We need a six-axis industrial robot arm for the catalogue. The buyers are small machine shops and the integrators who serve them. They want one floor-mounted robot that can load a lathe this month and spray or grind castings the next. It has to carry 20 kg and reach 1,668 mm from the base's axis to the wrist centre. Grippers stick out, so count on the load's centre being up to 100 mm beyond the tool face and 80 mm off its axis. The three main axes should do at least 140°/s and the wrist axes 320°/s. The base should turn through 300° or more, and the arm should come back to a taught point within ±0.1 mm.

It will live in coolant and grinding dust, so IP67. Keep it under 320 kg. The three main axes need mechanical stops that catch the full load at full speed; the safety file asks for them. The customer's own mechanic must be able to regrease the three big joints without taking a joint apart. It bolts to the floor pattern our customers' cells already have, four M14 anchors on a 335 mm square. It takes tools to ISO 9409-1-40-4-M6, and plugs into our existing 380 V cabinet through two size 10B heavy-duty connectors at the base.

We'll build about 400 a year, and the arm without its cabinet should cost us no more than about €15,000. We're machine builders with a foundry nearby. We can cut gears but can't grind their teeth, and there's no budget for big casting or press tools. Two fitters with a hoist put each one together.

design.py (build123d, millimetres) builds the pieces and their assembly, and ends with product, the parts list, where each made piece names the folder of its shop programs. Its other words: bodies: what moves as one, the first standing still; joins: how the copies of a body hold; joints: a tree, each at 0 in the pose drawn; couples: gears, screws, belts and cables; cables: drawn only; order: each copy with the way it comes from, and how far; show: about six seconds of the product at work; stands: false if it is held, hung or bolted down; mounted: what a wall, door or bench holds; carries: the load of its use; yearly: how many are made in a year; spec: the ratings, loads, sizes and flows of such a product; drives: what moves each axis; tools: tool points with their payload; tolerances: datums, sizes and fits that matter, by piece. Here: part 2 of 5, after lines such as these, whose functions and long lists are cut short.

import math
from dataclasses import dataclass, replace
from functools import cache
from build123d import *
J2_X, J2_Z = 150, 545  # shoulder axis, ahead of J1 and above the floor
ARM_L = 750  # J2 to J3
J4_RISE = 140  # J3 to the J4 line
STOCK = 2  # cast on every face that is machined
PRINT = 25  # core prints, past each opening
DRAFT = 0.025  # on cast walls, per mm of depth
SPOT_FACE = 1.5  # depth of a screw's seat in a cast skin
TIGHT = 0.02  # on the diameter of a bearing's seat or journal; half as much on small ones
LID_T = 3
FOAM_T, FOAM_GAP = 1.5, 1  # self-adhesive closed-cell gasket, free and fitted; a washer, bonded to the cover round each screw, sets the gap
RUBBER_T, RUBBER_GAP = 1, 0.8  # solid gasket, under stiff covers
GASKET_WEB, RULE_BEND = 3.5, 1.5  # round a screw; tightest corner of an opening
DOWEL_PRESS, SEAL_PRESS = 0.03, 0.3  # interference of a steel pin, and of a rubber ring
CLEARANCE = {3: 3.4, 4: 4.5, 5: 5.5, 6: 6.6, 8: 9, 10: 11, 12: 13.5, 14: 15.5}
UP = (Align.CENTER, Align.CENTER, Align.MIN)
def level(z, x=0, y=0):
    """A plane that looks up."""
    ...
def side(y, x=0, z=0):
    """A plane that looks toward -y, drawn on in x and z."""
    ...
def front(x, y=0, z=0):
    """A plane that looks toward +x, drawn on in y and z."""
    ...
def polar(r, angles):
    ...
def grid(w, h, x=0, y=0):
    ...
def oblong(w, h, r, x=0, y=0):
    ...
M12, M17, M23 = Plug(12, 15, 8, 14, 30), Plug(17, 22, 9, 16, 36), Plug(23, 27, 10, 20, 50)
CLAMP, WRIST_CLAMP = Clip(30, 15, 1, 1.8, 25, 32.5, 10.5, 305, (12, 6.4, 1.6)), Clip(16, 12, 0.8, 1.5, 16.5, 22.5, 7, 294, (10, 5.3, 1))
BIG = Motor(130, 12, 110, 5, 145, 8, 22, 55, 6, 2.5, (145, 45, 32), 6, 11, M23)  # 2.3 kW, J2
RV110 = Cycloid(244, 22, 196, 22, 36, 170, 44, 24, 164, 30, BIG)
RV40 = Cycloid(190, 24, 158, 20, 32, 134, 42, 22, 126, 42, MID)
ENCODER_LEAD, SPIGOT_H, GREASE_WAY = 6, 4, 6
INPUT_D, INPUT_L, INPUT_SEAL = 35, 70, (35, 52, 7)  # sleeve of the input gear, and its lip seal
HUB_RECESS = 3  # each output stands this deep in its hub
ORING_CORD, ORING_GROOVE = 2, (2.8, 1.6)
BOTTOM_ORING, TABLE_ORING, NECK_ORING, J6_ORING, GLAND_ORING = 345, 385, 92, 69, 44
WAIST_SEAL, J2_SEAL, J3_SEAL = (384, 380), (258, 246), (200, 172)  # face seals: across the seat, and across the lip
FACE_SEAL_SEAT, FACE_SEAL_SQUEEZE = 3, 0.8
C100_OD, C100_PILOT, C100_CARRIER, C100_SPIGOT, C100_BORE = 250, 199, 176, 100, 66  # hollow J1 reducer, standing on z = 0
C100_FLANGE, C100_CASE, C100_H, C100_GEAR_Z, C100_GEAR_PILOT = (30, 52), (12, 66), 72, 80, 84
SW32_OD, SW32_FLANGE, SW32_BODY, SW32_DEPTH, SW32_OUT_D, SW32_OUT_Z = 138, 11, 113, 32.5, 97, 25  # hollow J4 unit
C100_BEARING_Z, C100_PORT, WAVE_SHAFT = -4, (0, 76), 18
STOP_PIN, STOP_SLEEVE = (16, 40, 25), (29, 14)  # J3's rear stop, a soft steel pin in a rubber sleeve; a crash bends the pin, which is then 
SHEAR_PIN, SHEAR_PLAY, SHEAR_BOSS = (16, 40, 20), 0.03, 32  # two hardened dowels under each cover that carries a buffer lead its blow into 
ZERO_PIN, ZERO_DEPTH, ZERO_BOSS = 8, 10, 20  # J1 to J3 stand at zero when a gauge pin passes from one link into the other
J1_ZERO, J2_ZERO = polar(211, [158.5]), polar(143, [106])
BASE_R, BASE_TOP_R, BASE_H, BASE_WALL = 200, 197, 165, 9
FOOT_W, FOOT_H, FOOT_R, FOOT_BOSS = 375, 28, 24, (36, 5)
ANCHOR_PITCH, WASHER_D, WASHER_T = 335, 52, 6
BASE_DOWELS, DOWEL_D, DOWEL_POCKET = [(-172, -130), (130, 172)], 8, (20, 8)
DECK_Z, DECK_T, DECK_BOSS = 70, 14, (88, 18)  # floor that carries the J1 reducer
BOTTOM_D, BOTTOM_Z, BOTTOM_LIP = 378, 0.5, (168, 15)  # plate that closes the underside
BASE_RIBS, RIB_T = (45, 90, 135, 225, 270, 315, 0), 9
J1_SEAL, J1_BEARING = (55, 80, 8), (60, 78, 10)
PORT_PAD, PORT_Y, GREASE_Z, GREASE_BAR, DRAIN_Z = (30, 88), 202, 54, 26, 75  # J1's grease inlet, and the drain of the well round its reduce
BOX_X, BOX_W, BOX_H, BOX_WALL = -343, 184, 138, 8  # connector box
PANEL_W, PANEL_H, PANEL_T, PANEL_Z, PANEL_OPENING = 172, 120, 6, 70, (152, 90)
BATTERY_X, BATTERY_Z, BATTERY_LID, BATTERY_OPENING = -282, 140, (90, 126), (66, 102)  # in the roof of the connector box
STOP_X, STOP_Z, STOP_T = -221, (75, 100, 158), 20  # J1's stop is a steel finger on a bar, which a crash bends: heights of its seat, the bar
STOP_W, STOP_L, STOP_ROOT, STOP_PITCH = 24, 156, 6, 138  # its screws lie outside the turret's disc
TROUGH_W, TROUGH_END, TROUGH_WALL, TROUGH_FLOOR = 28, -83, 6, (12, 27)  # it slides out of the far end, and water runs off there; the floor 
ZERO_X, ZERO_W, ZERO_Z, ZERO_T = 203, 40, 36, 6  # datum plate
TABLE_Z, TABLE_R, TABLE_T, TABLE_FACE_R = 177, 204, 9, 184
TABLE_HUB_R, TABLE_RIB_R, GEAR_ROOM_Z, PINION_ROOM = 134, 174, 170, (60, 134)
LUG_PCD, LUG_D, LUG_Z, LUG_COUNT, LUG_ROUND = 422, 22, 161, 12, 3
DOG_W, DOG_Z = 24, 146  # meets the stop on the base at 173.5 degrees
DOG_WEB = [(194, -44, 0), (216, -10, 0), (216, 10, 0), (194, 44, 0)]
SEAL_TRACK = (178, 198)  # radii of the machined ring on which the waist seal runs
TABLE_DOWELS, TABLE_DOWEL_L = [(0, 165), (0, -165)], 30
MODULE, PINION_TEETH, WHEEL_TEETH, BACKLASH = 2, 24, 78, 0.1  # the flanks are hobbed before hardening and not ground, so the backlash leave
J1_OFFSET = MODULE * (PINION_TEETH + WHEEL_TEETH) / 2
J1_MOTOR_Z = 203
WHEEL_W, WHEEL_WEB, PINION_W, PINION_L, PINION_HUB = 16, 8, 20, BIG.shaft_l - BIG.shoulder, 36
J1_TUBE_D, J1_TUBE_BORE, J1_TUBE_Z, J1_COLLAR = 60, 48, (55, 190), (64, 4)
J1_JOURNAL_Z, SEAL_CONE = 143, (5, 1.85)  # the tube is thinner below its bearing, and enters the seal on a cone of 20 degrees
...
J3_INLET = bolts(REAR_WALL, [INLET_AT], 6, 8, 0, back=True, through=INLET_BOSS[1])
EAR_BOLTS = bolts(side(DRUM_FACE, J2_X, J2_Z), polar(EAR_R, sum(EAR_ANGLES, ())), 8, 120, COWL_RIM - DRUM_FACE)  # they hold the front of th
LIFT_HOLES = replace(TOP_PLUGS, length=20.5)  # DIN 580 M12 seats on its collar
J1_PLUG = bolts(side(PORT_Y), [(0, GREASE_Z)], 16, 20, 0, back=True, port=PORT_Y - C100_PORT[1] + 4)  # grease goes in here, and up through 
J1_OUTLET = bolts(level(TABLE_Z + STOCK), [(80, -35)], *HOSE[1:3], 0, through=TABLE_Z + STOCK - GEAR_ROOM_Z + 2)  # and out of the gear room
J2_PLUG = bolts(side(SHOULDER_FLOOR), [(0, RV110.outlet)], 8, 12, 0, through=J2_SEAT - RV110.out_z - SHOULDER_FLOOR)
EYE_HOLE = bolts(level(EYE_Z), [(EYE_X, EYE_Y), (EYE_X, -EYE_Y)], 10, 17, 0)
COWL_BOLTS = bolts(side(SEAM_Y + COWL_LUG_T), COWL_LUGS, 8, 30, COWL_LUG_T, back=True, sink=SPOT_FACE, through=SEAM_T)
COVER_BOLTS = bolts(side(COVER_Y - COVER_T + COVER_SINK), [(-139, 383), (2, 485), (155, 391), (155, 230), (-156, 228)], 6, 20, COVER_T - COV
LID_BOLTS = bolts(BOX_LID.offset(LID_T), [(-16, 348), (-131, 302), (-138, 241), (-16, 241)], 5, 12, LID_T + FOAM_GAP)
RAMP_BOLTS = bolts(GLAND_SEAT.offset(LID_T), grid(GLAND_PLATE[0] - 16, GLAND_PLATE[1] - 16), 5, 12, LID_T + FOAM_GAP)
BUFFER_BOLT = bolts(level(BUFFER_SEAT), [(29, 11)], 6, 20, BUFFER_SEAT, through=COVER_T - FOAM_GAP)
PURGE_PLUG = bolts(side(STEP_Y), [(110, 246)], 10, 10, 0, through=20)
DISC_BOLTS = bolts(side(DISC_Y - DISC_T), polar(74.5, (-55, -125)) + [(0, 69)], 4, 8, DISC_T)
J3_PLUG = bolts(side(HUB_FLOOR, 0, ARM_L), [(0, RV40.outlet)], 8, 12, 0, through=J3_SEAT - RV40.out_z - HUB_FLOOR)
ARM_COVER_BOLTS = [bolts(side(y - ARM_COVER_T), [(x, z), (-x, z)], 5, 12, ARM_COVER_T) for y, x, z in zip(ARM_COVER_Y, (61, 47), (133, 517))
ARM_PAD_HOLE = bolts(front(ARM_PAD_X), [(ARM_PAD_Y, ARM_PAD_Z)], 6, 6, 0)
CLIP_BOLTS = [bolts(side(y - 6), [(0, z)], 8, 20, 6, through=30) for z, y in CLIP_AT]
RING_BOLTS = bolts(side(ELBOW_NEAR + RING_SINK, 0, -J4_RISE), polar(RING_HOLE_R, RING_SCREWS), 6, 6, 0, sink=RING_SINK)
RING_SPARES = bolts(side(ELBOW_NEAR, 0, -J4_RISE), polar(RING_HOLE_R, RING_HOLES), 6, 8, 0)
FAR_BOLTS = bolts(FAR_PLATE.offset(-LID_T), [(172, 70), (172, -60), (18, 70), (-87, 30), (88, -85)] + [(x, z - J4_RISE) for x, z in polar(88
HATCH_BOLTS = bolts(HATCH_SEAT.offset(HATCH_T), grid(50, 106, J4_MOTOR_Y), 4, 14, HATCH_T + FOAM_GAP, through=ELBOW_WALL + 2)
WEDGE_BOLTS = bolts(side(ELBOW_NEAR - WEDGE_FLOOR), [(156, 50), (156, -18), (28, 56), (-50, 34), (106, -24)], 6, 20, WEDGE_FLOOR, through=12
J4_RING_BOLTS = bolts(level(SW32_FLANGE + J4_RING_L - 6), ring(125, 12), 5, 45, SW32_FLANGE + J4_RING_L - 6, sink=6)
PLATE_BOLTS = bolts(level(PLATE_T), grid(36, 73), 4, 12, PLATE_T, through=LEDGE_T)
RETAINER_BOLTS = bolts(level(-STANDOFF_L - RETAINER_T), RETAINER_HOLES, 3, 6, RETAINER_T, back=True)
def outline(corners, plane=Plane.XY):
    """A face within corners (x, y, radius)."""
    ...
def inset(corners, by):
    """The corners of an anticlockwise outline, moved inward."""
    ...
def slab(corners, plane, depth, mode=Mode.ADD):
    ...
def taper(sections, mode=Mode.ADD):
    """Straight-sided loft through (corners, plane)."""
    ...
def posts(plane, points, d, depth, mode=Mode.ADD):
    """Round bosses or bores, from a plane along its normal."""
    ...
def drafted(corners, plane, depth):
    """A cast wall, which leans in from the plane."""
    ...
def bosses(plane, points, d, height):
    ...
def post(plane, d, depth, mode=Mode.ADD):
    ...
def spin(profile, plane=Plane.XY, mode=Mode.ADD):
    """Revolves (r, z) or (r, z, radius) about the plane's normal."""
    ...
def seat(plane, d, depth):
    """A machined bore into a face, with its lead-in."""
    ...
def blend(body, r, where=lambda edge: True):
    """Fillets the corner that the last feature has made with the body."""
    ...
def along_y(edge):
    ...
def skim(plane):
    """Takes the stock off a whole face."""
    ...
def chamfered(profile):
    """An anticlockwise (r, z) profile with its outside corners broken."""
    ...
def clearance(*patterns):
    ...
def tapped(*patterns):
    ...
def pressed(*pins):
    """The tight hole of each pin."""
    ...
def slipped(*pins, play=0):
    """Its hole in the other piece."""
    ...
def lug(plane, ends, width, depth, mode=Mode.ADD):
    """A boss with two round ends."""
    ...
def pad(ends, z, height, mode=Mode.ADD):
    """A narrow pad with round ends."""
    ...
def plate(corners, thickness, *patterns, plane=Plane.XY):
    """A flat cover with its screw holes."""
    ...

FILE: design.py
def gasket(outer, inner, plane, thickness, *patterns):
    """Lies between two outlines, with a lug round each screw. It is drawn unsqueezed, in the gap that starts at the plane:
    rubber about its middle, and foam against the cover at its far side."""
    foam = thickness == FOAM_T
    points = [tuple(plane.to_local_coords(p.position))[:2] for b in patterns for p in b.places]
    hole = 2 * patterns[0].d if foam else CLEARANCE[patterns[0].d]
    with BuildSketch() as opening:
        add(inner)
        with Locations(points):
            Circle(hole / 2 + GASKET_WEB, mode=Mode.SUBTRACT)
        offset(amount=-RULE_BEND)
        offset(amount=RULE_BEND)
    with BuildSketch() as flat:
        add(outer)
        add(opening.sketch, mode=Mode.SUBTRACT)
        with Locations(points):
            Circle(hole / 2, mode=Mode.SUBTRACT)
    with BuildPart() as sheet:
        extrude(plane.offset(FOAM_GAP - thickness if foam else (RUBBER_GAP - thickness) / 2) * flat.face(), thickness, dir=plane.z_dir)
    return sheet.part


def rim_gasket(corners, land, plane, pattern):
    return gasket(outline(corners), outline(inset(corners, land)), plane, FOAM_T, pattern)


def o_ring_groove(plane, bore):
    r, (width, depth) = (bore + ORING_CORD) / 2, ORING_GROOVE
    spin([(r - width / 2, -depth), (r + width / 2, -depth), (r + width / 2, 0), (r - width / 2, 0)], plane, Mode.SUBTRACT)


def flank(module, teeth, backlash, radii):
    """Half the angle that an involute tooth of 20 degrees takes up, at each radius."""
    pitch = module * teeth / 2
    base = pitch * math.cos(math.radians(20))
    involute = lambda r: math.tan(math.acos(min(base / r, 1))) - math.acos(min(base / r, 1))
    return [(math.pi * module / 2 - backlash) / (2 * pitch) + involute(pitch) - involute(r) for r in radii]


def spur_gear(teeth):
    """Outline of a spur gear, with a tooth on +x."""
    root, tip = MODULE * (teeth / 2 - 1.25), MODULE * (teeth / 2 + 1)
    start = max(root, MODULE * teeth / 2 * math.cos(math.radians(20)))
    radii = [start, (start + tip) / 2, tip]
    rise = [(r * math.cos(a), -r * math.sin(a)) for r, a in zip(radii, flank(MODULE, teeth, BACKLASH, radii))]
    fall = [(x, -y) for x, y in rise]
    with BuildSketch() as tooth:
        with BuildLine():
            ThreePointArc(*rise)
            Line(rise[-1], fall[-1])
            ThreePointArc(*fall)
            Polyline(fall[0], (0.9 * root, 0.9 * root * fall[0][1] / fall[0][0]), (0.9 * root, 0.9 * root * rise[0][1] / rise[0][0]), rise[0])
        make_face()
    with BuildSketch() as gear:
        Circle(root)
        with PolarLocations(0, teeth):
            add(tooth.sketch)
    return gear.face()


def key(motor, z0, z1, mode=Mode.ADD):
    """The key on a motor's shaft, or its way in a hub."""
    top = motor.shaft / 2 + motor.key_h + (KEY_PLAY if mode == Mode.SUBTRACT else 0)
    with Locations((top / 2, 0, z0)):
        Box(top, motor.key, z1 - z0, align=UP, mode=mode)


# ================================================================ base
def trough(less, corner):
    """Plan of the trough for J1's stop, which runs out through the far side of the connector box."""
    start, end = TROUGH_END + less, BOX_W / 2 + PRINT
    return oblong(TROUGH_W - 2 * less, end - start, corner, STOP_X, (start + end) / 2)


@cache
def base_skin():
    with BuildPart() as skin:
        spin([(0, -STOCK), (BASE_R, -STOCK), (BASE_TOP_R, BASE_H, 3), (0, BASE_H)])
        feet = oblong(FOOT_W, FOOT_W, FOOT_R)
        with BuildPart() as foot:
            taper([(feet, level(-STOCK)), (inset(feet, 0.7), level(FOOT_H))])
            fillet(foot.edges().group_by(Axis.Z)[-1], 4)
        blend(skin, 8, lambda edge: edge.center().Z > 0)
        posts(level(FOOT_H - 3), grid(ANCHOR_PITCH, ANCHOR_PITCH), FOOT_BOSS[0], FOOT_BOSS[1] + STOCK + 3)
        posts(level(-STOCK), BASE_DOWELS, *DOWEL_POCKET, Mode.SUBTRACT)
        box = [(BOX_W / 2, -STOCK, 0), (BOX_W / 2 - 2.5, BOX_H, 10), (2.5 - BOX_W / 2, BOX_H, 10), (-BOX_W / 2, -STOCK, 0)]
        slab(box, front(BOX_X + 3), -BOX_X - 160)
        slab(oblong(PANEL_W, PANEL_H, 8), PANEL_FACE.offset(STOCK), -STOCK - 4)
        drafted(oblong(*BATTERY_LID, 10, BATTERY_X), level(BOX_H - 1), BATTERY_Z + STOCK - BOX_H + 1)
        slab(trough(0, 4), level(STOP_Z[0] + STOCK), BASE_H, Mode.SUBTRACT)
        slab(oblong(PORT_PAD[0], 16, 1, 0, PORT_Y + STOCK - 8), level(-STOCK), PORT_PAD[1] + STOCK)
        slab(oblong(16, ZERO_W + 6, 1, ZERO_X + STOCK - 8), level(-STOCK), ZERO_Z + ZERO_W / 2 + 3 + STOCK)
    return skin.part


@cache
def base_room():
    inner, under = BASE_TOP_R - BASE_WALL, DECK_Z - DECK_T - 2
    boss_r, boss_z = DECK_BOSS[0], DECK_Z - DECK_BOSS[1]
    with BuildPart() as room:
        spin([(0, -PRINT), (BOTTOM_LIP[0], -PRINT), (*BOTTOM_LIP, 3), (inner + 2, BOTTOM_LIP[1], 3), (inner + 1, under, 5), (boss_r + 6, under, 5), (boss_r, boss_z, 5), (0, boss_z)])
        for angle in BASE_RIBS:
            with Locations(Rot(0, 0, angle)):
                add(plate([(boss_r - 8, DECK_Z, 0), (boss_r - 8, boss_z - 4, 0), (BASE_R, 12, 0), (BASE_R, DECK_Z, 0)], RIB_T, plane=side(RIB_T / 2)), mode=Mode.SUBTRACT)
        bar_end = C100_PORT[1] - GREASE_BAR / 2
        post(side(bar_end, 0, GREASE_Z), GREASE_BAR, bar_end - BASE_R, Mode.SUBTRACT)
        post(level(0), C100_BORE, DECK_Z + 10)
        spin([(0, DECK_Z + STOCK), (boss_r + 2, DECK_Z + STOCK), (boss_r + 6, DECK_Z - 2, 2), (inner + 1, DECK_Z - 2, 5), (inner, BASE_H + PRINT), (0, BASE_H + PRINT)])
        slab(oblong(BOX_W - 2 * BOX_WALL - 4, BOX_H - 2 * BOX_WALL, 8, 0, BOX_H / 2), front(BOX_X + 14), BOX_WALL_X - BOX_X - 14)
        slab(oblong(TROUGH_W + 2 * TROUGH_WALL, 2 * BOX_W, 0, STOP_X), level(STOP_Z[0] - TROUGH_FLOOR[0]), BOX_H, Mode.SUBTRACT)
        for s in (-1, 1):
            slab(oblong(TROUGH_W + 2 * TROUGH_WALL, 40, 6, STOP_X, s * (STOP_PITCH / 2 + 10)), level(STOP_Z[0]), -TROUGH_FLOOR[1], Mode.SUBTRACT)
        pad(FLOOR_PAD, 0, CLAMP_Z + STOCK, Mode.SUBTRACT)
        slab(oblong(*PANEL_OPENING, 6), PANEL_FACE.offset(PRINT), -PRINT - 16)
        slab(oblong(*BATTERY_OPENING, 10, BATTERY_X), level(BATTERY_Z + PRINT), -PRINT - 16)
        slab(oblong(110, under - 14, 8, 0, under / 2 + 5), front(-BASE_R - 10), 70)  # cable way under the deck
    return room.part


def make_base():
    with BuildPart() as base:
        add(base_skin())
        add(base_room(), mode=Mode.SUBTRACT)
        skim(Plane.YX)
        skim(PANEL_FACE)
        skim(front(ZERO_X))
        skim(side(PORT_Y).reverse())
        slab(oblong(*BATTERY_LID, 10, BATTERY_X), level(BATTERY_Z), STOCK, Mode.SUBTRACT)
        pad(FLOOR_PAD, CLAMP_Z, STOCK, Mode.SUBTRACT)
        slab(trough(1, 10), level(STOP_Z[0]), STOCK, Mode.SUBTRACT)
        seat(level(BASE_H), WAIST_SEAL[0], FACE_SEAL_SEAT)
        posts(level(FOOT_H + FOOT_BOSS[1]), grid(ANCHOR_PITCH, ANCHOR_PITCH), FOOT_BOSS[0] + 2, STOCK, Mode.SUBTRACT)
        post(Plane.XY, BOTTOM_D + 1, BOTTOM_Z + LID_T, Mode.SUBTRACT)
        o_ring_groove(level(BOTTOM_Z + LID_T).reverse(), BOTTOM_ORING)
        post(level(DECK_Z), 2 * DECK_BOSS[0] + 14, STOCK, Mode.SUBTRACT)
        seat(level(DECK_Z), C100_SPIGOT, HUB_RECESS + 0.5)
        seat(level(DECK_Z - HUB_RECESS - 0.5), J1_SEAL[1], J1_SEAL[2] + 0.5)
        posts(level(0), BASE_DOWELS, DOWEL_D, FOOT_H, Mode.SUBTRACT)
        posts(level(BOX_H), J1_ZERO, ZERO_PIN, -ZERO_DEPTH, Mode.SUBTRACT)
        post(GREASE_PORT, GREASE_WAY, GREASE_Z - DECK_Z, Mode.SUBTRACT)
        clearance(ANCHORS)
        tapped(C100_BOLTS.at(J1_UNIT), BOTTOM_BOLTS, ZERO_BOLTS, PANEL_BOLTS.at(PANEL.location), BATTERY_BOLTS.at(BATTERY.location))
        tapped(CLAMP_BOLT.at(BOX_CLAMP), EARTH_BOLT, J1_PLUG, DRAIN_PLUG, STOP_BOLTS)
    return base.part


def make_bottom_plate():
    with BuildPart() as bottom:
        post(level(BOTTOM_Z), BOTTOM_D, LID_T)
        clearance(BOTTOM_BOLTS)
    return bottom.part


def make_zero_block():
    return plate(oblong(ZERO_W, ZERO_W, 3, 0, ZERO_Z), ZERO_T, ZERO_BOLTS, plane=front(ZERO_X))


def make_anchor_washer():
    with BuildPart() as washer:
        post(Plane.XY, WASHER_D, WASHER_T)
        Hole(CLEARANCE[ANCHORS.d] / 2)
    return washer.part


def make_connector_panel():
    with BuildPart() as panel:
        add(plate(oblong(PANEL_W, PANEL_H, 8), PANEL_T, PANEL_BOLTS))
        for at in SOCKET_AT:
            slab(oblong(*SOCKET_CUTOUT, 2, *at), Plane.XY, PANEL_T, Mode.SUBTRACT)
        tapped(SOCKET_BOLTS)
    return panel.part


def make_panel_gasket():
    return gasket(outline(oblong(PANEL_W, PANEL_H, 8)), outline(oblong(*PANEL_OPENING, 6)), level(-RUBBER_GAP), RUBBER_T, PANEL_BOLTS)


def make_battery_lid():
    """Carries the cells and their board, and lifts off with them."""
    with BuildPart() as lid:
        add(plate(oblong(*BATTERY_LID, 10), PANEL_T, BATTERY_BOLTS))
        posts(Plane.XY, STANDOFFS, STANDOFF_D, PANEL_T, Mode.SUBTRACT)
    return lid.part


def make_battery_lid_gasket():
    return gasket(outline(oblong(*BATTERY_LID, 10)), outline(oblong(*BATTERY_OPENING, 10)), level(-RUBBER_GAP), RUBBER_T, BATTERY_BOLTS)


def stop_outline():
    floor, bar, tip = STOP_Z
    return both_sides([(STOP_L / 2, floor, 0), (STOP_L / 2, bar, 2), (STOP_W / 2, bar, STOP_ROOT), (STOP_W / 2, tip, 2)])


def make_j1_stop():
    """It bears the drive's peak torque without yielding, and takes up a crash at full speed by bending some 30 degrees."""
    return plate(stop_outline(), STOP_T, STOP_BOLTS, plane=front(STOP_X - STOP_T / 2))


def make_stop_sleeve():
    """90 Shore A; it stands on z = 0."""
    (across, high), bore = STOP_SLEEVE, (STOP_PIN[0] - SEAL_PRESS) / 2
    with BuildPart() as sleeve:
        spin([(bore, 0), (across / 2, 0), (across / 2 - DRAFT * high, high, 1), (bore, high)])
    return sleeve.part


def make_cell_retainer():
    """An insulating pocket over both cells, with a foot for each standoff and a way out for the leads; the lid lies on z = 0."""
    pocket = oblong(2 * CELL_D + 1, CELL_L + 1, 0.5)
    with BuildPart() as retainer:
        slab(oblong(*RETAINER_FOOT, 3), level(STANDOFF_L), RETAINER_T)
        slab(inset(pocket, -RETAINER_T), level(0.5), CELL_D + RETAINER_T - 0.5)
        slab(pocket, Plane.XY, CELL_D, Mode.SUBTRACT)
        slab(oblong(RETAINER_LEAD_WAY[0], 2 * RETAINER_LEAD_WAY[1], 3), side(0), -CELL_L, Mode.SUBTRACT)
        clearance(RETAINER_BOLTS.at(RETAINER.inverse()))
    return retainer.part


def make_battery_board():
    with BuildPart() as board:
        slab(oblong(*BOARD[:2], 2), Plane.XY, BOARD[2])
        with GridLocations(*BOARD_HOLES, 2, 2):
            Hole(1.6)
    return board.part


# ================================================================ J1
def table_lug(top):
    with BuildPart() as boss:
        bosses(level(top), [(LUG_PCD / 2, 0)], LUG_D, LUG_Z - top)
        fillet(boss.edges().group_by(Axis.Z)[0], LUG_ROUND)
        drafted(oblong(LUG_D / 2, LUG_D - 1, 1, LUG_PCD / 2 - LUG_D / 4), level(top), 0.5 - TABLE_T - STOCK)
    return boss.part


def table_rib(low, high):
    with BuildPart() as rib:
        slab([(TABLE_HUB_R - 6, low, 0), (TABLE_RIB_R - 1, high - 4, 0), (TABLE_RIB_R, high + 2, 0), (TABLE_HUB_R - 6, high + 2, 0)], side(RIB_T), 2 * RIB_T)
        slab([(1 - RIB_T / 2, low, 0), (RIB_T / 2 - 1, low, 0), (RIB_T / 2, high + 2, 0), (-RIB_T / 2, high + 2, 0)], front(0), TABLE_R, Mode.INTERSECT)
    return rib.part


@cache
def turntable_skin():
    hub_z, under, top = DECK_Z + C100_FLANGE[1], TABLE_Z - TABLE_T, TABLE_Z + STOCK
    with BuildPart() as skin:
        spin([(0, hub_z - STOCK), (TABLE_HUB_R - 3, hub_z - STOCK), (TABLE_HUB_R, under, 5), (TABLE_R - 0.3, under, 2), (TABLE_R, top), (0, top)])
        with PolarLocations(0, LUG_COUNT - 1, 360 / LUG_COUNT, 360 - 360 / LUG_COUNT):
            add(table_lug(top))
        drafted(DOG_WEB, level(top), 0.5 - TABLE_T - STOCK)
        drafted(oblong(LUG_D, DOG_W, 6, LUG_PCD / 2), level(top), DOG_Z - top)
        spin([(SEAL_TRACK[0] + 1.5, under - STOCK), (SEAL_TRACK[1] - 1.5, under - STOCK), (SEAL_TRACK[1] - 1, under), (SEAL_TRACK[0] + 1, under)])
        for ends in (TABLE_PAD, BRACKET_PAD):
            pad(ends, TABLE_Z, BRACKET_SEAT.origin.Z + STOCK - TABLE_Z)
        with PolarLocations(0, LUG_COUNT, start_angle=15):
            add(table_rib(hub_z + 12, under))
        bosses(level(TABLE_Z), [(-J1_OFFSET, 0)], PINION_ROOM[0] + 20, PINION_ROOM[1] - 8 - TABLE_Z)
        square = oblong(BIG.square + 2, BIG.square + 2, 14, -J1_OFFSET)
        taper([(inset(square, -1), level(TABLE_Z)), (square, level(J1_MOTOR_Z + STOCK))])
        post(level(TABLE_Z), J1_COLLAR[0] + 14, J1_TUBE_Z[1] - J1_COLLAR[1] + STOCK - TABLE_Z)
    return skin.part

@cache
def turntable_room():
    hub_z = DECK_Z + C100_FLANGE[1]
    with BuildPart() as room:
        spin([(0, hub_z - PRINT), (C100_PILOT / 2 - STOCK, hub_z - PRINT), (C100_PILOT / 2 - STOCK, GEAR_ROOM_Z, 8), (0, GEAR_ROOM_Z)])
        post(level(hub_z), J1_TUBE_D - 2 * STOCK, J1_TUBE_Z[1] + PRINT - hub_z)
        bell = BIG.pilot / 2 - STOCK
        spin([(0, PINION_ROOM[1]), (PINION_ROOM[0] / 2, PINION_ROOM[1], 5), (PINION_ROOM[0] / 2, TABLE_Z + 2, 3), (bell, TABLE_Z + 4, 5), (bell, J1_MOTOR_Z + PRINT), (0, J1_MOTOR_Z + PRINT)], level(0, -J1_OFFSET))
    return room.part


def make_turntable():
    hub, collar = level(DECK_Z + C100_FLANGE[1]).reverse(), level(J1_TUBE_Z[1] - J1_COLLAR[1])
    with BuildPart() as table:
        add(turntable_skin())
        add(turntable_room(), mode=Mode.SUBTRACT)
        skim(hub)
        skim(level(J1_MOTOR_Z))
        spin([(TABLE_FACE_R - 4, TABLE_Z), (DISC_R + 5, TABLE_Z), (DISC_R + 5, TABLE_Z + 5), (TABLE_FACE_R - 4, TABLE_Z + 5)], mode=Mode.SUBTRACT)
        spin([(SEAL_TRACK[0], -STOCK), (SEAL_TRACK[1], -STOCK), (SEAL_TRACK[1], 0), (SEAL_TRACK[0], 0)], level(TABLE_Z - TABLE_T), Mode.SUBTRACT)
        post(collar, J1_COLLAR[0] + 18, 30, Mode.SUBTRACT)
        for ends in (TABLE_PAD, BRACKET_PAD):
            pad(ends, collar.origin.Z, STOCK, Mode.SUBTRACT)
        seat(hub, C100_PILOT, C100_CASE[1] - C100_FLANGE[1] + 2)
        seat(collar, J1_TUBE_D, collar.origin.Z - GEAR_ROOM_Z + 1)
        seat(level(J1_MOTOR_Z, -J1_OFFSET), BIG.pilot, BIG.pilot_h + 1)
        for at, d in zip(TABLE_DOWELS, (DOWEL_D, TABLE_DIAMOND.d)):
            post(level(TABLE_Z + STOCK, *at), d - DOWEL_PRESS, -TABLE_T - STOCK, Mode.SUBTRACT)
        o_ring_groove(level(TABLE_Z), TABLE_ORING)
        clearance(TABLE_BOLTS, FRONT_BOLTS, DOG_BOLT)
        tapped(TURRET_BOLTS, J1_OUTLET, BIG_BOLTS.at(J1_MOTOR), CLAMP_BOLT.at(TABLE_CLAMP), BRACKET_BOLTS)
    return table.part


def port_holes(ports, plugs):
    for port, plug in zip(ports, plugs):
        post(port, SOCKET_MOUNT[plug][0] + PORT_PLAY, BRACKET_T, Mode.SUBTRACT)


def make_turret_bracket():
    """Holds the sockets of the base harness, facing the side opening."""
    y, z = BRACKET_Y - BRACKET_T / 2, BRACKET_SEAT.origin.Z + BRACKET_T / 2
    with BuildPart() as bracket:
        with BuildSketch(front(BRACKET_X)):
            with BuildLine():
                FilletPolyline((BRACKET_Y - BRACKET_FOOT, z), (y, z), (y, BRACKET_TOP), radius=1.5 * BRACKET_T)
            trace(line_width=BRACKET_T)
        extrude(amount=1.5 * BRACKET_PITCH, dir=(1, 0, 0), both=True)
        fillet(bracket.edges().filter_by(Axis.Y).group_by(Axis.Z)[-1] + bracket.edges().filter_by(Axis.Z).group_by(Axis.Y)[0], 2 * BRACKET_T)
        port_holes(TURRET_PORTS, PORT_PLUGS)
        clearance(BRACKET_BOLTS)
    return bracket.part


def centre_gear_profile():
    bore, tip, rim = C100_GEAR_PILOT / 2, MODULE * (WHEEL_TEETH + 2) / 2, MODULE * WHEEL_TEETH / 2 - 12
    return chamfered([(bore, 0), (tip, 0), (tip, WHEEL_W), (rim, WHEEL_W), (rim, WHEEL_WEB), (bore, WHEEL_WEB)])


def make_centre_gear():
    with BuildPart() as gear:
        spin(centre_gear_profile())
        extrude(spur_gear(WHEEL_TEETH), WHEEL_W, dir=(0, 0, 1), mode=Mode.INTERSECT)
        clearance(WHEEL_BOLTS)
    return gear.part


def pinion_profile():
    bore, tip = BIG.shaft / 2, MODULE * (PINION_TEETH + 2) / 2
    return chamfered([(bore, 0), (PINION_HUB / 2, 0), (PINION_HUB / 2, PINION_L - PINION_W), (tip, PINION_L - PINION_W), (tip, PINION_L), (bore, PINION_L)])


def make_j1_pinion():
    with BuildPart() as pinion:
        spin(pinion_profile())
        extrude(spur_gear(PINION_TEETH), PINION_L, dir=(0, 0, 1), mode=Mode.INTERSECT)
        key(BIG, 0, PINION_L, Mode.SUBTRACT)
    return pinion.part


def j1_tube_profile():
    """The seal's land passes clear through the bearing, whose inner ring then slides onto the journal."""
    land, journal, tight, bore = J1_SEAL[0] / 2, (J1_TUBE_D - TIGHT) / 2, J1_TUBE_D / 2 + 0.045, J1_TUBE_BORE / 2
    step, start, length = (z - J1_TUBE_Z[0] for z in (J1_JOURNAL_Z, GEAR_ROOM_Z, J1_TUBE_Z[1]))  # from start on, it is pressed into the turntable
    collar = length - J1_COLLAR[1]
    return chamfered([(bore, 0), (land - SEAL_CONE[1], 0), (land, SEAL_CONE[0]), (land, step - 7), (journal, step), (journal, start - 2), (tight, start), (tight, collar),
                      (J1_COLLAR[0] / 2, collar), (J1_COLLAR[0] / 2, length), (bore, length)])


def make_j1_cable_tube():
    with BuildPart() as tube:
        spin(j1_tube_profile())
    return tube.part


# ================================================================ turret
def hump(share, foot):
    """Side outline of the turret's body, from the height foot upward."""
    back = [tuple(a + share * (b - a) for a, b in zip(p, q)) for p, q in zip(HUMP_EDGE, HUMP_CROWN)]
    return [(TURRET_FRONT + 20, foot, 0), (TURRET_FRONT + 20, 470, 0), *back, (back[-1][0], foot, 0)]


def turret_plan():
    return [(TURRET_FRONT, TURRET_NEAR, 14), (TURRET_FRONT, TURRET_FAR, 14), (-DISC_R, TURRET_FAR, 0), (-DISC_R, TURRET_NEAR, 0)]


def turret_notch():
    return [(NOTCH_X, NOTCH_Z, 30), (330, NOTCH_Z, 0), (330, 720, 0), (NOTCH_X, 720, 0)]


def cowl_lugs():
    """Lugs behind the motor cover, each pointing away from J2."""
    with BuildSketch() as lugs:
        for x, z in COWL_LUGS:
            inward = Vector(J2_X - x, J2_Z - z).normalized() * 5
            SlotCenterPoint((x + inward.X, z + inward.Y), (x, z), COWL_LUG_D)
    return lugs.sketch


def cowl_pads():
    """Corners of the motor cover that are filled, one behind each pair of ears."""
    with BuildSketch() as pads:
        for angles in EAR_ANGLES:
            with Locations(Pos(J2_X, J2_Z) * Rot(0, 0, sum(angles) / 2) * Pos(EAR_R - EAR_D / 2 + COWL_PAD[0] / 2)):
                RectangleRounded(*COWL_PAD[:2], EAR_D / 2)
    return pads.sketch


def seam_flange():
    """Outline on which the motor cover meets the turret."""
    with BuildSketch() as flange:
        add(outline(OCTAGON))
        add(cowl_lugs())
    return flange.face()


def front_rib(y, x):
    """Section of a rib on the turret's front, whose rounded crest reaches x."""
    root, (thick, thin) = TURRET_FRONT - 8, FRONT_RIB_T
    return [(root, y - thick / 2, 0), (x, y - thin / 2, 5), (x, y + thin / 2, 5), (root, y + thick / 2, 0)]


@cache
def turret_skin():
    wide = TURRET_FAR - TURRET_NEAR
    with BuildPart() as skin:
        taper([(hump(share, DISC_TOP - 5), side(y)) for y, share in HUMP_ROWS])
        slab(turret_plan(), Plane.XY, 700, Mode.INTERSECT)
        slab(turret_notch(), side(SEAM_Y), -200, Mode.SUBTRACT)
        for y in FRONT_RIBS:
            taper([(front_rib(y, x), level(z)) for x, z in ((TURRET_FRONT + 9, DISC_TOP - 2), (FRONT_RIB_X, SHELF_Z), (TURRET_FRONT - 1, FRONT_RIB_TOP))])
            blend(skin, 4, lambda edge: edge.length > 30)
        spin([(0, TABLE_Z - STOCK), (DISC_R, TABLE_Z - STOCK), (DISC_R, DISC_TOP, 2.5), (0, DISC_TOP)])
        slab(oblong(EYE_BOSS, EYE_BOSS - 2 * EYE_Y, EYE_BOSS / 2 - 1, EYE_X), level(EYE_Z + STOCK), -85 - STOCK)
        blend(skin, 4)
        post(side(SEAM_Y, J2_X, J2_Z), 2 * DRUM_R, SEAM_Y - DRUM_FACE + STOCK)
        taper([(inset(OCTAGON, 20), side(J2_SEAT)), (inset(OCTAGON, 0.5), side(SEAM_Y - SEAM_T))])
        extrude(side(SEAM_Y + STOCK) * seam_flange(), SEAM_T + STOCK, dir=(0, -1, 0))
        for angles in EAR_ANGLES:
            a, b = polar(EAR_R, angles)
            with BuildSketch(side(SEAM_Y - 2, J2_X, J2_Z)):
                SlotCenterPoint(((a[0] + b[0]) / 2, (a[1] + b[1]) / 2), a, EAR_D)
            extrude(amount=SEAM_Y - 2 - DRUM_FACE + STOCK)
        posts(side(DRUM_FACE - STOCK, J2_X, J2_Z), J2_ZERO, ZERO_BOSS, -ZERO_BOSS)
        for plane, d in (DRUM_BOSS, TOP_BOSS):
            post(plane, d, -10)
        posts(level(LIFT_Z + STOCK), LIFT_AT, LIFT_BOSS[0], -LIFT_BOSS[1])
        slab(inset(COVER, -0.5), side(TURRET_NEAR + 2), TURRET_NEAR + 2 - COVER_Y + STOCK)
        with BuildPart() as shelf:
            slab(oblong(2 * (SHELF_X - TURRET_FRONT + 12), wide - 2, 20, TURRET_FRONT - 12, TURRET_NEAR + wide / 2), level(SHELF_Z - SHELF_T / 2), SHELF_T)
            fillet(shelf.edges().filter_by(Plane.XY), 4)
    return skin.part


@cache
def turret_room():
    axis, back = side(0, J2_X, J2_Z), J2_SEAT + J2_SEAT_T
    with BuildPart() as room:
        taper([(inset(hump(share, TABLE_Z - PRINT - TURRET_WALL), TURRET_WALL + 1), side(y)) for y, share in HUMP_ROWS])
        plan = inset(turret_plan(), TURRET_WALL)
        slab([(x, max(y, COVER_Y + COVER_BOLTS.through), r) for x, y, r in plan], Plane.XY, 700, Mode.INTERSECT)
        spin([(TABLE_FACE_R, 0), (DISC_R + 20, 0), (DISC_R + 20, DISC_TOP), (TABLE_FACE_R, DISC_TOP, 5)], mode=Mode.SUBTRACT)  # the disc stays whole over the O-ring
        slab(inset(turret_notch(), -TURRET_WALL), side(SEAM_Y - SEAM_T / 2), -200, Mode.SUBTRACT)
        post(axis.offset(-back), 2 * DRUM_R, back - DRUM_FACE, Mode.SUBTRACT)
        bore, pilot, ring_r = DRUM_BORE / 2 - STOCK, RV110.pilot / 2 - STOCK, DRUM_R - TURRET_WALL
        spin([(0, -SEAM_Y - PRINT), (SEAM_BORE / 2, -SEAM_Y - PRINT), (SEAM_BORE / 2, -SEAM_Y + SEAM_T / 2, 3), (ring_r, -SEAM_Y + SEAM_T / 2 + 4, 5), (ring_r, -back, 5), (pilot, -back),
              (pilot, STOCK - J2_SEAT), (bore, STOCK - J2_SEAT), (bore, PRINT - DRUM_FACE), (0, PRINT - DRUM_FACE)], axis)
        posts(level(LIFT_Z), LIFT_AT, LIFT_BOSS[0], -LIFT_BOSS[1], Mode.SUBTRACT)
        post(side(SEAM_Y, INLET_X, DRUM_BOSS[0].origin.Z), INLET_RIB, SEAM_Y - back, Mode.SUBTRACT)
        slab(inset(COVER, 24), side(COVER_Y + SHEAR_PIN[2]), SHEAR_PIN[2] + PRINT)
        for ends in COVER_PINS:
            lug(side(COVER_Y + SHEAR_PIN[2]), ends, SHEAR_BOSS, SHEAR_PIN[2] + STOCK, Mode.SUBTRACT)
        slab(SEAM_WINDOW, side(SEAM_Y + PRINT), PRINT + SEAM_T)
        post(level(DISC_RECESS), 2 * TABLE_FACE_R, TABLE_Z - PRINT - DISC_RECESS)
    return room.part


def make_turret():
    with BuildPart() as turret:
        add(turret_skin())
        add(turret_room(), mode=Mode.SUBTRACT)
        skim(level(TABLE_Z).reverse())
        post(side(DRUM_FACE, J2_X, J2_Z), 2 * EAR_R + EAR_D + 4, STOCK, Mode.SUBTRACT)
        slab(inset(COVER, -1), side(COVER_Y), STOCK, Mode.SUBTRACT)
        slab(oblong(EYE_BOSS + 2, EYE_BOSS + 2 - 2 * EYE_Y, EYE_BOSS / 2, EYE_X), level(EYE_Z), STOCK, Mode.SUBTRACT)
        posts(level(LIFT_Z), LIFT_AT, LIFT_BOSS[0] + 1, STOCK, Mode.SUBTRACT)
        extrude(side(SEAM_Y) * seam_flange(), STOCK, dir=(0, 1, 0), mode=Mode.SUBTRACT)
        seat(side(DRUM_FACE, J2_X, J2_Z), J2_SEAL[0], FACE_SEAL_SEAT)
        seat(side(DRUM_FACE + FACE_SEAL_SEAT, J2_X, J2_Z), DRUM_BORE, J2_SEAT - DRUM_FACE - FACE_SEAL_SEAT)
        seat(Plane(J2_UNIT), RV110.pilot, J2_SEAT_T + 1)
        posts(level(TABLE_Z - TABLE_T), TABLE_DOWELS, DOWEL_D, TABLE_DOWEL_L + 2, Mode.SUBTRACT)
        posts(level(DISC_TOP), J1_ZERO, ZERO_PIN, TABLE_Z - DISC_TOP, Mode.SUBTRACT)
        posts(side(DRUM_FACE, J2_X, J2_Z), J2_ZERO, ZERO_PIN, -ZERO_DEPTH, Mode.SUBTRACT)
        pressed(*COVER_DOWELS)
        clearance(TURRET_BOLTS, EAR_BOLTS)
        tapped(CASE_BOLTS[RV110].at(J2_UNIT), LIFT_HOLES, COWL_BOLTS, COVER_BOLTS, EYE_HOLE, FRONT_BOLTS, DOG_BOLT, J2_INLET, SEAM_INLET)
    return turret.part


def cowl_body(wall):
    """Outside of the shoulder motor cover, or its inside for a wall."""
    start = COWL_RIM - (PRINT if wall else STOCK)
    boss = oblong(COWL_BOSS, COWL_BOSS, 40, J2_X, J2_Z)
    with BuildPart() as body:
        taper([(inset(OCTAGON, wall + by), side(y)) for y, by in ((start, 0), (COWL_Y - wall - 8, 3), (COWL_Y - wall - 2, 5.5), (COWL_Y - wall, 11))])
        taper([(inset(boss, wall + by), side(y)) for y, by in ((COWL_Y - 20, 0), (COWL_END - wall - 10, 3), (COWL_END - wall - 3, 6), (COWL_END - wall, 13))])
    return body.part


@cache
def cowl_skin():
    with BuildPart() as skin:
        add(cowl_body(0))
        extrude(side(COWL_RIM - STOCK) * cowl_lugs(), COWL_LUG_T + SPOT_FACE - RUBBER_GAP + STOCK, dir=(0, 1, 0))
        slab(COWL_LUMP, side(COWL_LUMP_Y[1]), COWL_LUMP_Y[1] - COWL_LUMP_Y[0])
    return skin.part


@cache
def cowl_room():
    with BuildPart() as room:
        add(cowl_body(COWL_WALL))
        slab(COWL_HOLLOW, side(COWL_LUMP_Y[1] - COWL_WALL), COWL_LUMP_Y[1] - COWL_LUMP_Y[0] - 2 * COWL_WALL)
        extrude(side(SEAM_Y - PRINT) * cowl_pads(), PRINT + COWL_PAD[2], dir=(0, 1, 0), mode=Mode.SUBTRACT)
    return room.part


def make_shoulder_motor_cover():
    with BuildPart() as cowl:
        add(cowl_skin())
        add(cowl_room(), mode=Mode.SUBTRACT)
        skim(side(COWL_RIM))
        clearance(COWL_BOLTS)
        tapped(EAR_BOLTS)
    return cowl.part


def make_motor_cover_gasket():
    return gasket(seam_flange(), outline(inset(OCTAGON, COWL_WALL + 1)) - cowl_pads(), side(COWL_RIM), RUBBER_T, COWL_BOLTS, EAR_BOLTS)


def ramp_body(wall):
    """The sloping front part of the cable box, or its inside for a wall."""
    back = COVER_Y + (PRINT if wall else -2)
    step, floor = (STEP_Y + PURGE_PLUG.through, RAMP_Z + 9) if wall else (STEP_Y, RAMP_Z + 1)
    blocks = (([(-40, RAMP_Z + wall, 0), (RAMP_X - wall, RAMP_Z + wall, 6), (RAMP_X - wall, 356 - wall, 0), (-40, 356 - wall, 0)], CABLE_BOX_Y + 2 + wall),
              ([(0, floor, 0), (STEP_X - wall, floor, 6), (STEP_X - wall, 340, 0), (0, 340, 0)], step))
    with BuildPart() as ramp:
        for corners, y in blocks:
            with BuildPart() as block:
                drafted(corners, side(back), back - y)
                skim(RAMP.offset(-14 if wall else 0))
                if not wall:
                    fillet([edge for edge in block.edges() if edge.center().Y < back - 1 and edge.center().X > corners[0][0] + 5 and not along_y(edge)], RAMP_ROUND)
    return ramp.part


@cache
def side_cover_skin():
    with BuildPart() as skin:
        taper([(COVER, side(COVER_BACK + STOCK)), (inset(COVER, 0.3), side(COVER_Y - COVER_T + 1.5)), (inset(COVER, 1.8), side(COVER_Y - COVER_T))])
        taper([(inset(CABLE_BOX, by), side(y)) for y, by in ((COVER_Y - 2, 0.4), (CABLE_BOX_Y - STOCK, 2.3))])
        add(ramp_body(0))
    return skin.part


@cache
def side_cover_room():
    with BuildPart() as room:
        taper([(inset(CABLE_BOX, CABLE_BOX_WALL + by), side(y)) for y, by in ((COVER_Y + PRINT, -0.5), (CABLE_BOX_Y - PRINT, 2.3))])
        posts(side(CABLE_BOX_Y + 24), [(p.position.X, p.position.Z) for p in LID_BOLTS.places], 16, 24 + PRINT, Mode.SUBTRACT)
        add(ramp_body(CABLE_BOX_WALL))
        for place in BUFFERS:
            slab(oblong(BUFFER_L + 8, 2 * BUFFER_BACKING, 3, BUFFER_L / 2), Plane(place).offset(BUFFER_OUT), -BUFFER_OUT - COVER_T - PRINT, Mode.SUBTRACT)
        for ends in COVER_PINS:
            lug(side(COVER_BACK + STOCK), ends, SHEAR_BOSS, SHEAR_PIN[1] - SHEAR_PIN[2] + 10, Mode.SUBTRACT)
        post(RAMP, GLAND_THREAD + 18, -26)
    return room.part


def make_side_cover():
    with BuildPart() as cover:
        add(side_cover_skin())
        add(side_cover_room(), mode=Mode.SUBTRACT)
        skim(side(COVER_BACK).reverse())
        skim(side(CABLE_BOX_Y))
        slipped(*COVER_DOWELS, play=SHEAR_PLAY)
        clearance(COVER_BOLTS)
        tapped(LID_BOLTS, RAMP_BOLTS, PURGE_PLUG, *[BUFFER_BOLT.at(b) for b in BUFFERS])
    return cover.part


def make_side_cover_gasket():
    return rim_gasket(inset(COVER, 0.5), 8, side(COVER_Y), COVER_BOLTS)


def make_cable_box_lid():
    return plate(CABLE_BOX, LID_T, LID_BOLTS, plane=BOX_LID)


def make_box_lid_gasket():
    return rim_gasket(inset(CABLE_BOX, 2), CABLE_BOX_WALL, side(CABLE_BOX_Y), LID_BOLTS)


def make_gland_plate_gasket():
    return gasket(outline(oblong(*GLAND_PLATE, 6)), outline(oblong(60, 60, 20)), level(-FOAM_GAP), FOAM_T, RAMP_BOLTS.at(GLAND_SEAT.location.inverse()))


def make_gland_plate():
    with BuildPart() as gland_plate:
        add(plate(oblong(*GLAND_PLATE, 6), LID_T, RAMP_BOLTS.at(GLAND_SEAT.location.inverse())))
        Hole(GLAND_THREAD / 2 + 0.25)
    return gland_plate.part


def make_buffer():
    tip = [(0, 0, 2), (BUFFER_L, 0, 2), (BUFFER_L, BUFFER_HIGH, 2), (0, BUFFER_LOW, 2)]
    with BuildPart() as buffer:
        taper([(tip, Plane.XY), (inset(tip, 1), level(BUFFER_OUT))])
        hole = Plane(BUFFER_BOLT.mouths[0])
        post(hole, BUFFER_BORE, BUFFER_OUT, Mode.SUBTRACT)
        post(hole.offset(BUFFER_SEAT - BUFFER_SLEEVE_HEAD[1]), BUFFER_SLEEVE_HEAD[0], BUFFER_OUT, Mode.SUBTRACT)
    return buffer.part


def adapter_profile(unit):
    """Its spigot and the motor's pilot keep the input gear on the reducer's axis."""
    r, top, pilot = unit.pilot / 2 - 0.5, unit.adapter, unit.motor.pilot / 2
    seal_z, spigot, relief = top - 3 - INPUT_SEAL[2], (unit.spigot - TIGHT) / 2, unit.spigot / 2 - 3
    return chamfered([(pilot, 0), (r, 0), (r, top), (spigot, top), (spigot, top + SPIGOT_H), (relief, top + SPIGOT_H), (relief, top - 3), (INPUT_SEAL[1] / 2, top - 3), (INPUT_SEAL[1] / 2, seal_z),
                      (INPUT_D / 2 + 3, seal_z), (INPUT_D / 2 + 3, unit.motor.pilot_h + 1), (pilot, unit.motor.pilot_h + 1)])


def motor_flange(unit):
    """Joins a motor to the back of its reducer; the motor's face lies on z = 0."""
    with BuildPart() as flange:
        spin(adapter_profile(unit))
        clearance(ADAPTER_BOLTS[unit].at(Pos(0, 0, -unit.motor_z)))
        tapped(MOTOR_BOLTS[unit.motor], FLANGE_INLET[unit])
    return flange.part


def make_j2_motor_flange():
    return motor_flange(RV110)


def make_j3_motor_flange():
    return motor_flange(RV40)


# ================================================================ lower arm
def both_sides(half, less=0):
    return [(x - less, z, r) for x, z, r in half] + [(less - x, z, r) for x, z, r in half[::-1]]


@cache
def lower_arm_skin():
    with BuildPart() as skin:
        taper([(both_sides(ARM_WIDE, 1), side(ARM_INNER)), (both_sides(ARM_WIDE), side(ARM_PARTING)), (both_sides(ARM_NARROW), side(ARM_OUTER))])
        slab(ARM_FRONT, front(-SHOULDER_R), 2 * SHOULDER_R, Mode.INTERSECT)
        spin([(0, -SHOULDER_IN - STOCK), (SHOULDER_R, -SHOULDER_IN - STOCK), (SHOULDER_R, -ARM_PARTING), (SHOULDER_R - 0.7, -SHOULDER_STEP, 10), (SHOULDER_RIM_R + 2, -SHOULDER_STEP, 6),
              (SHOULDER_RIM_R, -SHOULDER_OUT, 5), (0, -SHOULDER_OUT)], side(0))
        spin([(0, -HUB_IN - STOCK), (HUB_R - 0.8, -HUB_IN - STOCK), (HUB_R, -HUB_OUT, 8), (0, -HUB_OUT)], side(0, 0, ARM_L))
        for b in ARM_COVER_BOLTS:
            posts(side(b.mouths[0].position.Y - STOCK), [(p.position.X, p.position.Z) for p in b.places], 16, -12)
        slab(oblong(20, 30, 4, ARM_PAD_X - 10, ARM_PAD_Z), side(ARM_PAD_Y + 8), 20)
    return skin.part


@cache
def lower_arm_room():
    inner, outer = CHANNEL
    with BuildPart() as bridge:
        slab(BRIDGE_UNDER, front(-SHOULDER_R), 2 * SHOULDER_R)
        slab(both_sides(BRIDGE), side(0), 300, Mode.INTERSECT)
    with BuildPart() as room:
        taper([(both_sides(inner, 1), side(ARM_INNER)), (both_sides(inner), side(ARM_PARTING)), (both_sides(outer), side(ARM_OUTER - 2))])
        slab(ARM_FLOOR, front(-SHOULDER_R), 2 * SHOULDER_R, Mode.INTERSECT)
        add(bridge.part, mode=Mode.SUBTRACT)
        post(side(HUB_FLOOR - STOCK, 0, ARM_L), HUB_WELL + 6, 80)
        post(side(SHOULDER_FLOOR - STOCK), SHOULDER_WELL - 2 * STOCK, 100)
        post(side(DISC_Y - STOCK), DISC_D + 1 - 2 * STOCK, 100)
        for b in ARM_COVER_BOLTS:
            posts(side(-280), [(p.position.X, p.position.Z) for p in b.places], 16, -180, Mode.SUBTRACT)
        for z, y in CLIP_AT:
            post(side(y, 0, z), 34, -30, Mode.SUBTRACT)
    return room.part

def make_lower_arm():
    with BuildPart() as arm:
        add(lower_arm_skin())
        add(lower_arm_room(), mode=Mode.SUBTRACT)
        post(side(SHOULDER_IN), 2 * SHOULDER_R + 2, -STOCK, Mode.SUBTRACT)
        skim(side(HUB_IN).reverse())
        skim(side(ARM_COVER_Y[0]))
        seat(side(SHOULDER_IN).reverse(), RV110.out_d, HUB_RECESS)
        seat(side(HUB_IN, 0, ARM_L).reverse(), RV40.out_d, HUB_RECESS)
        post(side(SHOULDER_FLOOR), SHOULDER_WELL, 100, Mode.SUBTRACT)
        post(side(DISC_Y), DISC_D + 1, 100, Mode.SUBTRACT)
        post(side(HUB_FLOOR, 0, ARM_L), HUB_WELL, 10, Mode.SUBTRACT)
        posts(side(ARM_COVER_Y[1]), [(p.position.X, p.position.Z) for p in ARM_COVER_BOLTS[1].places], 20, 5, Mode.SUBTRACT)
        posts(side(ARM_OUTER), [(0, z) for z, _ in CLIP_AT], DRIVER_HOLE, -45, Mode.SUBTRACT)
        posts(side(ARM_FRONT[0][0]), J2_ZERO, ZERO_PIN, 15, Mode.SUBTRACT)
        posts(side(ARM_FACE, 0, ARM_L), J3_ZERO, ZERO_PIN, 40, Mode.SUBTRACT)
        pressed(OUTPUT_DOWEL[RV110].at(J2_OUTPUT), OUTPUT_DOWEL[RV40].at(J3_OUTPUT), J3_STOP)
        clearance(OUTPUT_BOLTS[RV110].at(J2_OUTPUT), OUTPUT_BOLTS[RV40].at(J3_OUTPUT))
        tapped(DISC_BOLTS, J2_PLUG, J3_PLUG, ARM_PAD_HOLE, *ARM_COVER_BOLTS, *CLIP_BOLTS)
    return arm.part


def make_shoulder_disc():
    with BuildPart() as disc:
        post(side(DISC_Y), DISC_D, DISC_T)
        skim(level(DISC_FLAT + 2))
        clearance(DISC_BOLTS)
    return disc.part


def arm_cover_outline():
    return both_sides([ARM_COVER_NOTCH, *ARM_COVER])


def make_arm_cover():
    low, high = (y - ARM_COVER_T / 2 for y in ARM_COVER_Y)
    with BuildPart() as cover:
        with BuildSketch(front(-100)):
            with BuildLine():
                FilletPolyline((low, 100), (low, ARM_COVER_BENDS[0]), (high, ARM_COVER_BENDS[1]), (high, 550), radius=1.5 * ARM_COVER_T)
            trace(line_width=ARM_COVER_T)
        extrude(amount=200, dir=(1, 0, 0))
        slab(arm_cover_outline(), side(0), 300, Mode.INTERSECT)
        for b in ARM_COVER_BOLTS:
            with Locations(b.mouths):
                Cylinder(ARM_COVER_HOLE / 2, ARM_COVER_T, align=UP, mode=Mode.SUBTRACT)
    return cover.part


# ================================================================ elbow
def elbow_outline(r):
    """Side outline of the elbow housing, round a drum of radius r; the box above it tapers with the drum."""
    lean = (r - sum(ELBOW_DRUM_R) / 2) / 3
    top, under = ELBOW_TOP + lean, ELBOW_UNDER - lean
    return [(ELBOW_FRONT, under, 6), (ELBOW_FRONT, top, 8), (16, top, 30), (-r, 42, 24), (-r, -J4_RISE - r, r - 1), (r, -J4_RISE - r, r - 1), (r, under, 14)]


def roof_lugs():
    """Faces for the socket strip and the wrist harness's clamp: (plane, x, lowest and highest centre of the milled spot)."""
    x, y, z = ELBOW_CLAMP_AT
    return [(side(STRIP_Y), at, STRIP_Z, STRIP_Z + LUG_SPOT) for at in STRIP_LUGS] + [(side(y), x, z, z + WRIST_CLAMP.hole + 2)]


@cache
def elbow_skin():
    with BuildPart() as skin:
        taper([(elbow_outline(r), side(y)) for r, y in zip(ELBOW_DRUM_R, (ELBOW_NEAR - STOCK, ELBOW_FAR + STOCK))])
        spin([(0, KEEL_X), (KEEL_R, KEEL_X), (NOSE_R - 0.5, NOSE_X + STOCK), (0, NOSE_X + STOCK)], front(0))
        blend(skin, 5)
        face = STOCK - ELBOW_NEAR
        spin([(0, face - RING_T - 20), (ELBOW_DRUM_R[1], face - RING_T - 20), (RING_R - 0.5, face - RING_T - STOCK, 5), (RING_R, face), (0, face)], side(0, 0, -J4_RISE))
        bosses(side(ELBOW_MID, 0, -J4_RISE), RIM_LUGS, RIM_LUG_D, ELBOW_MID - ELBOW_FAR - STOCK)
        drafted(oblong(40, REAR_RIB[0], 3, 20 - RING_R, -J4_RISE), side(ELBOW_NEAR + 2), ELBOW_NEAR + 2 - REAR_RIB[1])
        slab(oblong(26, NOSE_LUG_H, 4, -NOSE_R + 2, NOSE_LUG_Z), front(ELBOW_FRONT - 5), NOSE_X + STOCK - ELBOW_FRONT + 5)
        slab(oblong(*HATCH_COVER, 8, J4_MOTOR_Y), front(ELBOW_FRONT - 1), STOCK + 1)
    return skin.part


@cache
def elbow_room():
    back, near = J3_SEAT + J3_SEAT_T, ELBOW_NEAR + WEDGE_BOLTS.through
    with BuildPart() as room:
        taper([(inset(elbow_outline(r), ELBOW_WALL), side(y)) for r, y in ((ELBOW_DRUM_R[0] - 0.6, near), (ELBOW_DRUM_R[1] - 1.3, ELBOW_FAR + PRINT))])
        spin([(0, KEEL_X + ELBOW_WALL), (KEEL_R - ELBOW_WALL - 0.5, KEEL_X + ELBOW_WALL, 3), (NOSE_R - ELBOW_WALL + 0.5, ELBOW_FRONT - 8), (0, ELBOW_FRONT - 8)], front(0))  # the keel is hollow
        post(side(back, 0, -J4_RISE), RING_BORE + 2 * ELBOW_WALL + 12, back - ELBOW_NEAR, Mode.SUBTRACT)
        post(side(ELBOW_NEAR, 0, -J4_RISE), 2 * RING_R, -RING_T, Mode.SUBTRACT)  # keeps the ring's spare threads blind
        posts(side(ELBOW_FAR - 20), [(p.position.X, p.position.Z) for p in FAR_BOLTS.places], 16, -60, Mode.SUBTRACT)
        post(front(ELBOW_FRONT - 8), 2 * NOSE_R - 1, 10, Mode.SUBTRACT)
        slab(oblong(FEED_PAD[0], NOSE_LUG_H, 5, ELBOW_FRONT - FEED_PAD[0] / 2, NOSE_LUG_Z), side(ELBOW_NEAR), -FEED_PAD[1], Mode.SUBTRACT)
        posts(REAR_WALL, [INLET_AT], *INLET_BOSS, Mode.SUBTRACT)
        posts(side(ELBOW_NEAR), [at for at, _ in BOX_PINS], SHEAR_BOSS, -SHEAR_PIN[2], Mode.SUBTRACT)
        for face, x, low, _ in roof_lugs():
            lug(face.offset(-STOCK), [(x, low), (x, ELBOW_TOP)], ROOF_LUG, ROOF_LUG + STOCK, Mode.SUBTRACT)
        slab(oblong(HATCH_COVER[0] + 10, 200, 0, J4_MOTOR_Y + 5), front(ELBOW_FRONT - HATCH_BOLTS.through), 10, Mode.SUBTRACT)
        slab(oblong(2 * (ELBOW_FAR - 2 - J4_MOTOR_Y), 200, 0, J4_MOTOR_Y), front(LEDGE_X - 1), 1 - LEDGE_T, Mode.SUBTRACT)
        slab(oblong(PLATE_W, PLATE_H, 10, J4_MOTOR_Y), front(LEDGE_X - 2), STOCK + 2, Mode.SUBTRACT)
        slab(oblong(*MOTOR_WINDOW, 6, J4_MOTOR_Y), front(LEDGE_X + 5), -25)
        slab(oblong(*HATCH, 10, J4_MOTOR_Y), front(ELBOW_FRONT - 12), 12 + PRINT)
        post(front(ELBOW_FRONT - 12), SW32_BODY - 2 * STOCK, NOSE_X - ELBOW_FRONT + 12 + PRINT)
        bore, pilot = RING_BORE / 2 - STOCK, RV40.pilot / 2 - STOCK
        spin([(0, -back - 2), (pilot, -back - 2), (pilot, STOCK - J3_SEAT), (bore, STOCK - J3_SEAT), (bore, PRINT - ELBOW_NEAR), (0, PRINT - ELBOW_NEAR)], side(0, 0, -J4_RISE))
        slab(ELBOW_WINDOW, side(near + 2), near + 2 - ELBOW_NEAR + PRINT)
    return room.part


def make_elbow_housing():
    with BuildPart() as elbow:
        add(elbow_skin())
        add(elbow_room(), mode=Mode.SUBTRACT)
        skim(side(ELBOW_NEAR))
        skim(side(ELBOW_FAR).reverse())
        skim(front(NOSE_X))
        slab(oblong(*HATCH_COVER, 8, J4_MOTOR_Y), front(ELBOW_FRONT), STOCK, Mode.SUBTRACT)
        slab(oblong(PLATE_W + 2, PLATE_H + 2, 10, J4_MOTOR_Y), front(LEDGE_X), STOCK, Mode.SUBTRACT)
        seat(side(ELBOW_NEAR, 0, -J4_RISE), J3_SEAL[0], FACE_SEAL_SEAT)
        seat(side(ELBOW_NEAR + FACE_SEAL_SEAT, 0, -J4_RISE), RING_BORE, J3_SEAT - ELBOW_NEAR - FACE_SEAL_SEAT)
        seat(Plane(J3_UNIT), RV40.pilot, J3_SEAT_T + 1)
        seat(Plane(J4_UNIT), SW32_BODY, NOSE_X - ELBOW_FRONT + 9)
        posts(side(ELBOW_NEAR, 0, -J4_RISE), J3_ZERO, ZERO_PIN, -ZERO_DEPTH, Mode.SUBTRACT)
        for face, x, low, high in roof_lugs():
            lug(face, [(x, low), (x, high)], ROOF_LUG + 4, -STOCK, Mode.SUBTRACT)
        pressed(*BOX_DOWELS)
        clearance(RING_BOLTS)
        tapped(STRIP_BOLTS, WRIST_CLAMP_BOLT.at(ELBOW_CLAMP), J3_INLET)
        tapped(CASE_BOLTS[RV40].at(J3_UNIT), RING_BOLTS, RING_SPARES, FAR_BOLTS, HATCH_BOLTS, WEDGE_BOLTS, J4_RING_BOLTS.at(J4_UNIT), PLATE_BOLTS.at(J4_MOTOR))
    return elbow.part


def make_socket_strip():
    """Holds the four sockets at which the wrist's leads part."""
    with BuildPart() as strip:
        slab(oblong(STRIP_LUGS[1] - STRIP_LUGS[0] + ROOF_LUG, STRIP_W, ROOF_LUG / 2, sum(STRIP_LUGS) / 2, STRIP_Z), side(STRIP_Y + BRACKET_T), BRACKET_T)
        port_holes(ELBOW_PORTS, 4 * [M12])
        clearance(STRIP_BOLTS)
    return strip.part


def make_elbow_plate():
    return plate(elbow_outline(ELBOW_DRUM_R[1]), -LID_T, FAR_BOLTS, plane=FAR_PLATE)


def make_elbow_plate_gasket():
    return rim_gasket(elbow_outline(ELBOW_DRUM_R[1]), ELBOW_WALL, FAR_PLATE.offset(FOAM_T - FOAM_GAP), FAR_BOLTS)


def make_hatch_cover():
    return plate(oblong(*HATCH_COVER, 8, J4_MOTOR_Y), HATCH_T, HATCH_BOLTS, plane=HATCH_SEAT)


def make_hatch_gasket():
    return gasket(outline(oblong(*HATCH_COVER, 8, J4_MOTOR_Y)), outline(oblong(*HATCH, 10, J4_MOTOR_Y)), front(ELBOW_FRONT), FOAM_T, HATCH_BOLTS)


def wedge_outline(top=0):
    """The cable box behind its lip, which reaches further back; its top sinks toward the elbow."""
    return [(x, z - top * (z > 60), r) if x > WEDGE_ROOT_X else (WEDGE_ROOT_X, z + (8 if z > 30 else 0), r) for x, z, r in WEDGE]


@cache
def wedge_skin():
    x, y, z = WEDGE_GLAND
    with BuildPart() as skin:
        taper([(inset(wedge_outline(), 0.7), side(WEDGE_Y)), (inset(wedge_outline(WEDGE_SINK), 4), side(WEDGE_ROOT + STOCK))])
        drafted(WEDGE, side(WEDGE_Y - STOCK), -WEDGE_LIP - STOCK)
        drafted(oblong(GLAND_FLANGE + 6, 14, 5, x, z - STOCK + 5), side(WEDGE_Y - STOCK), WEDGE_Y - STOCK - y - GLAND_FLANGE / 2 - 2)
    return skin.part
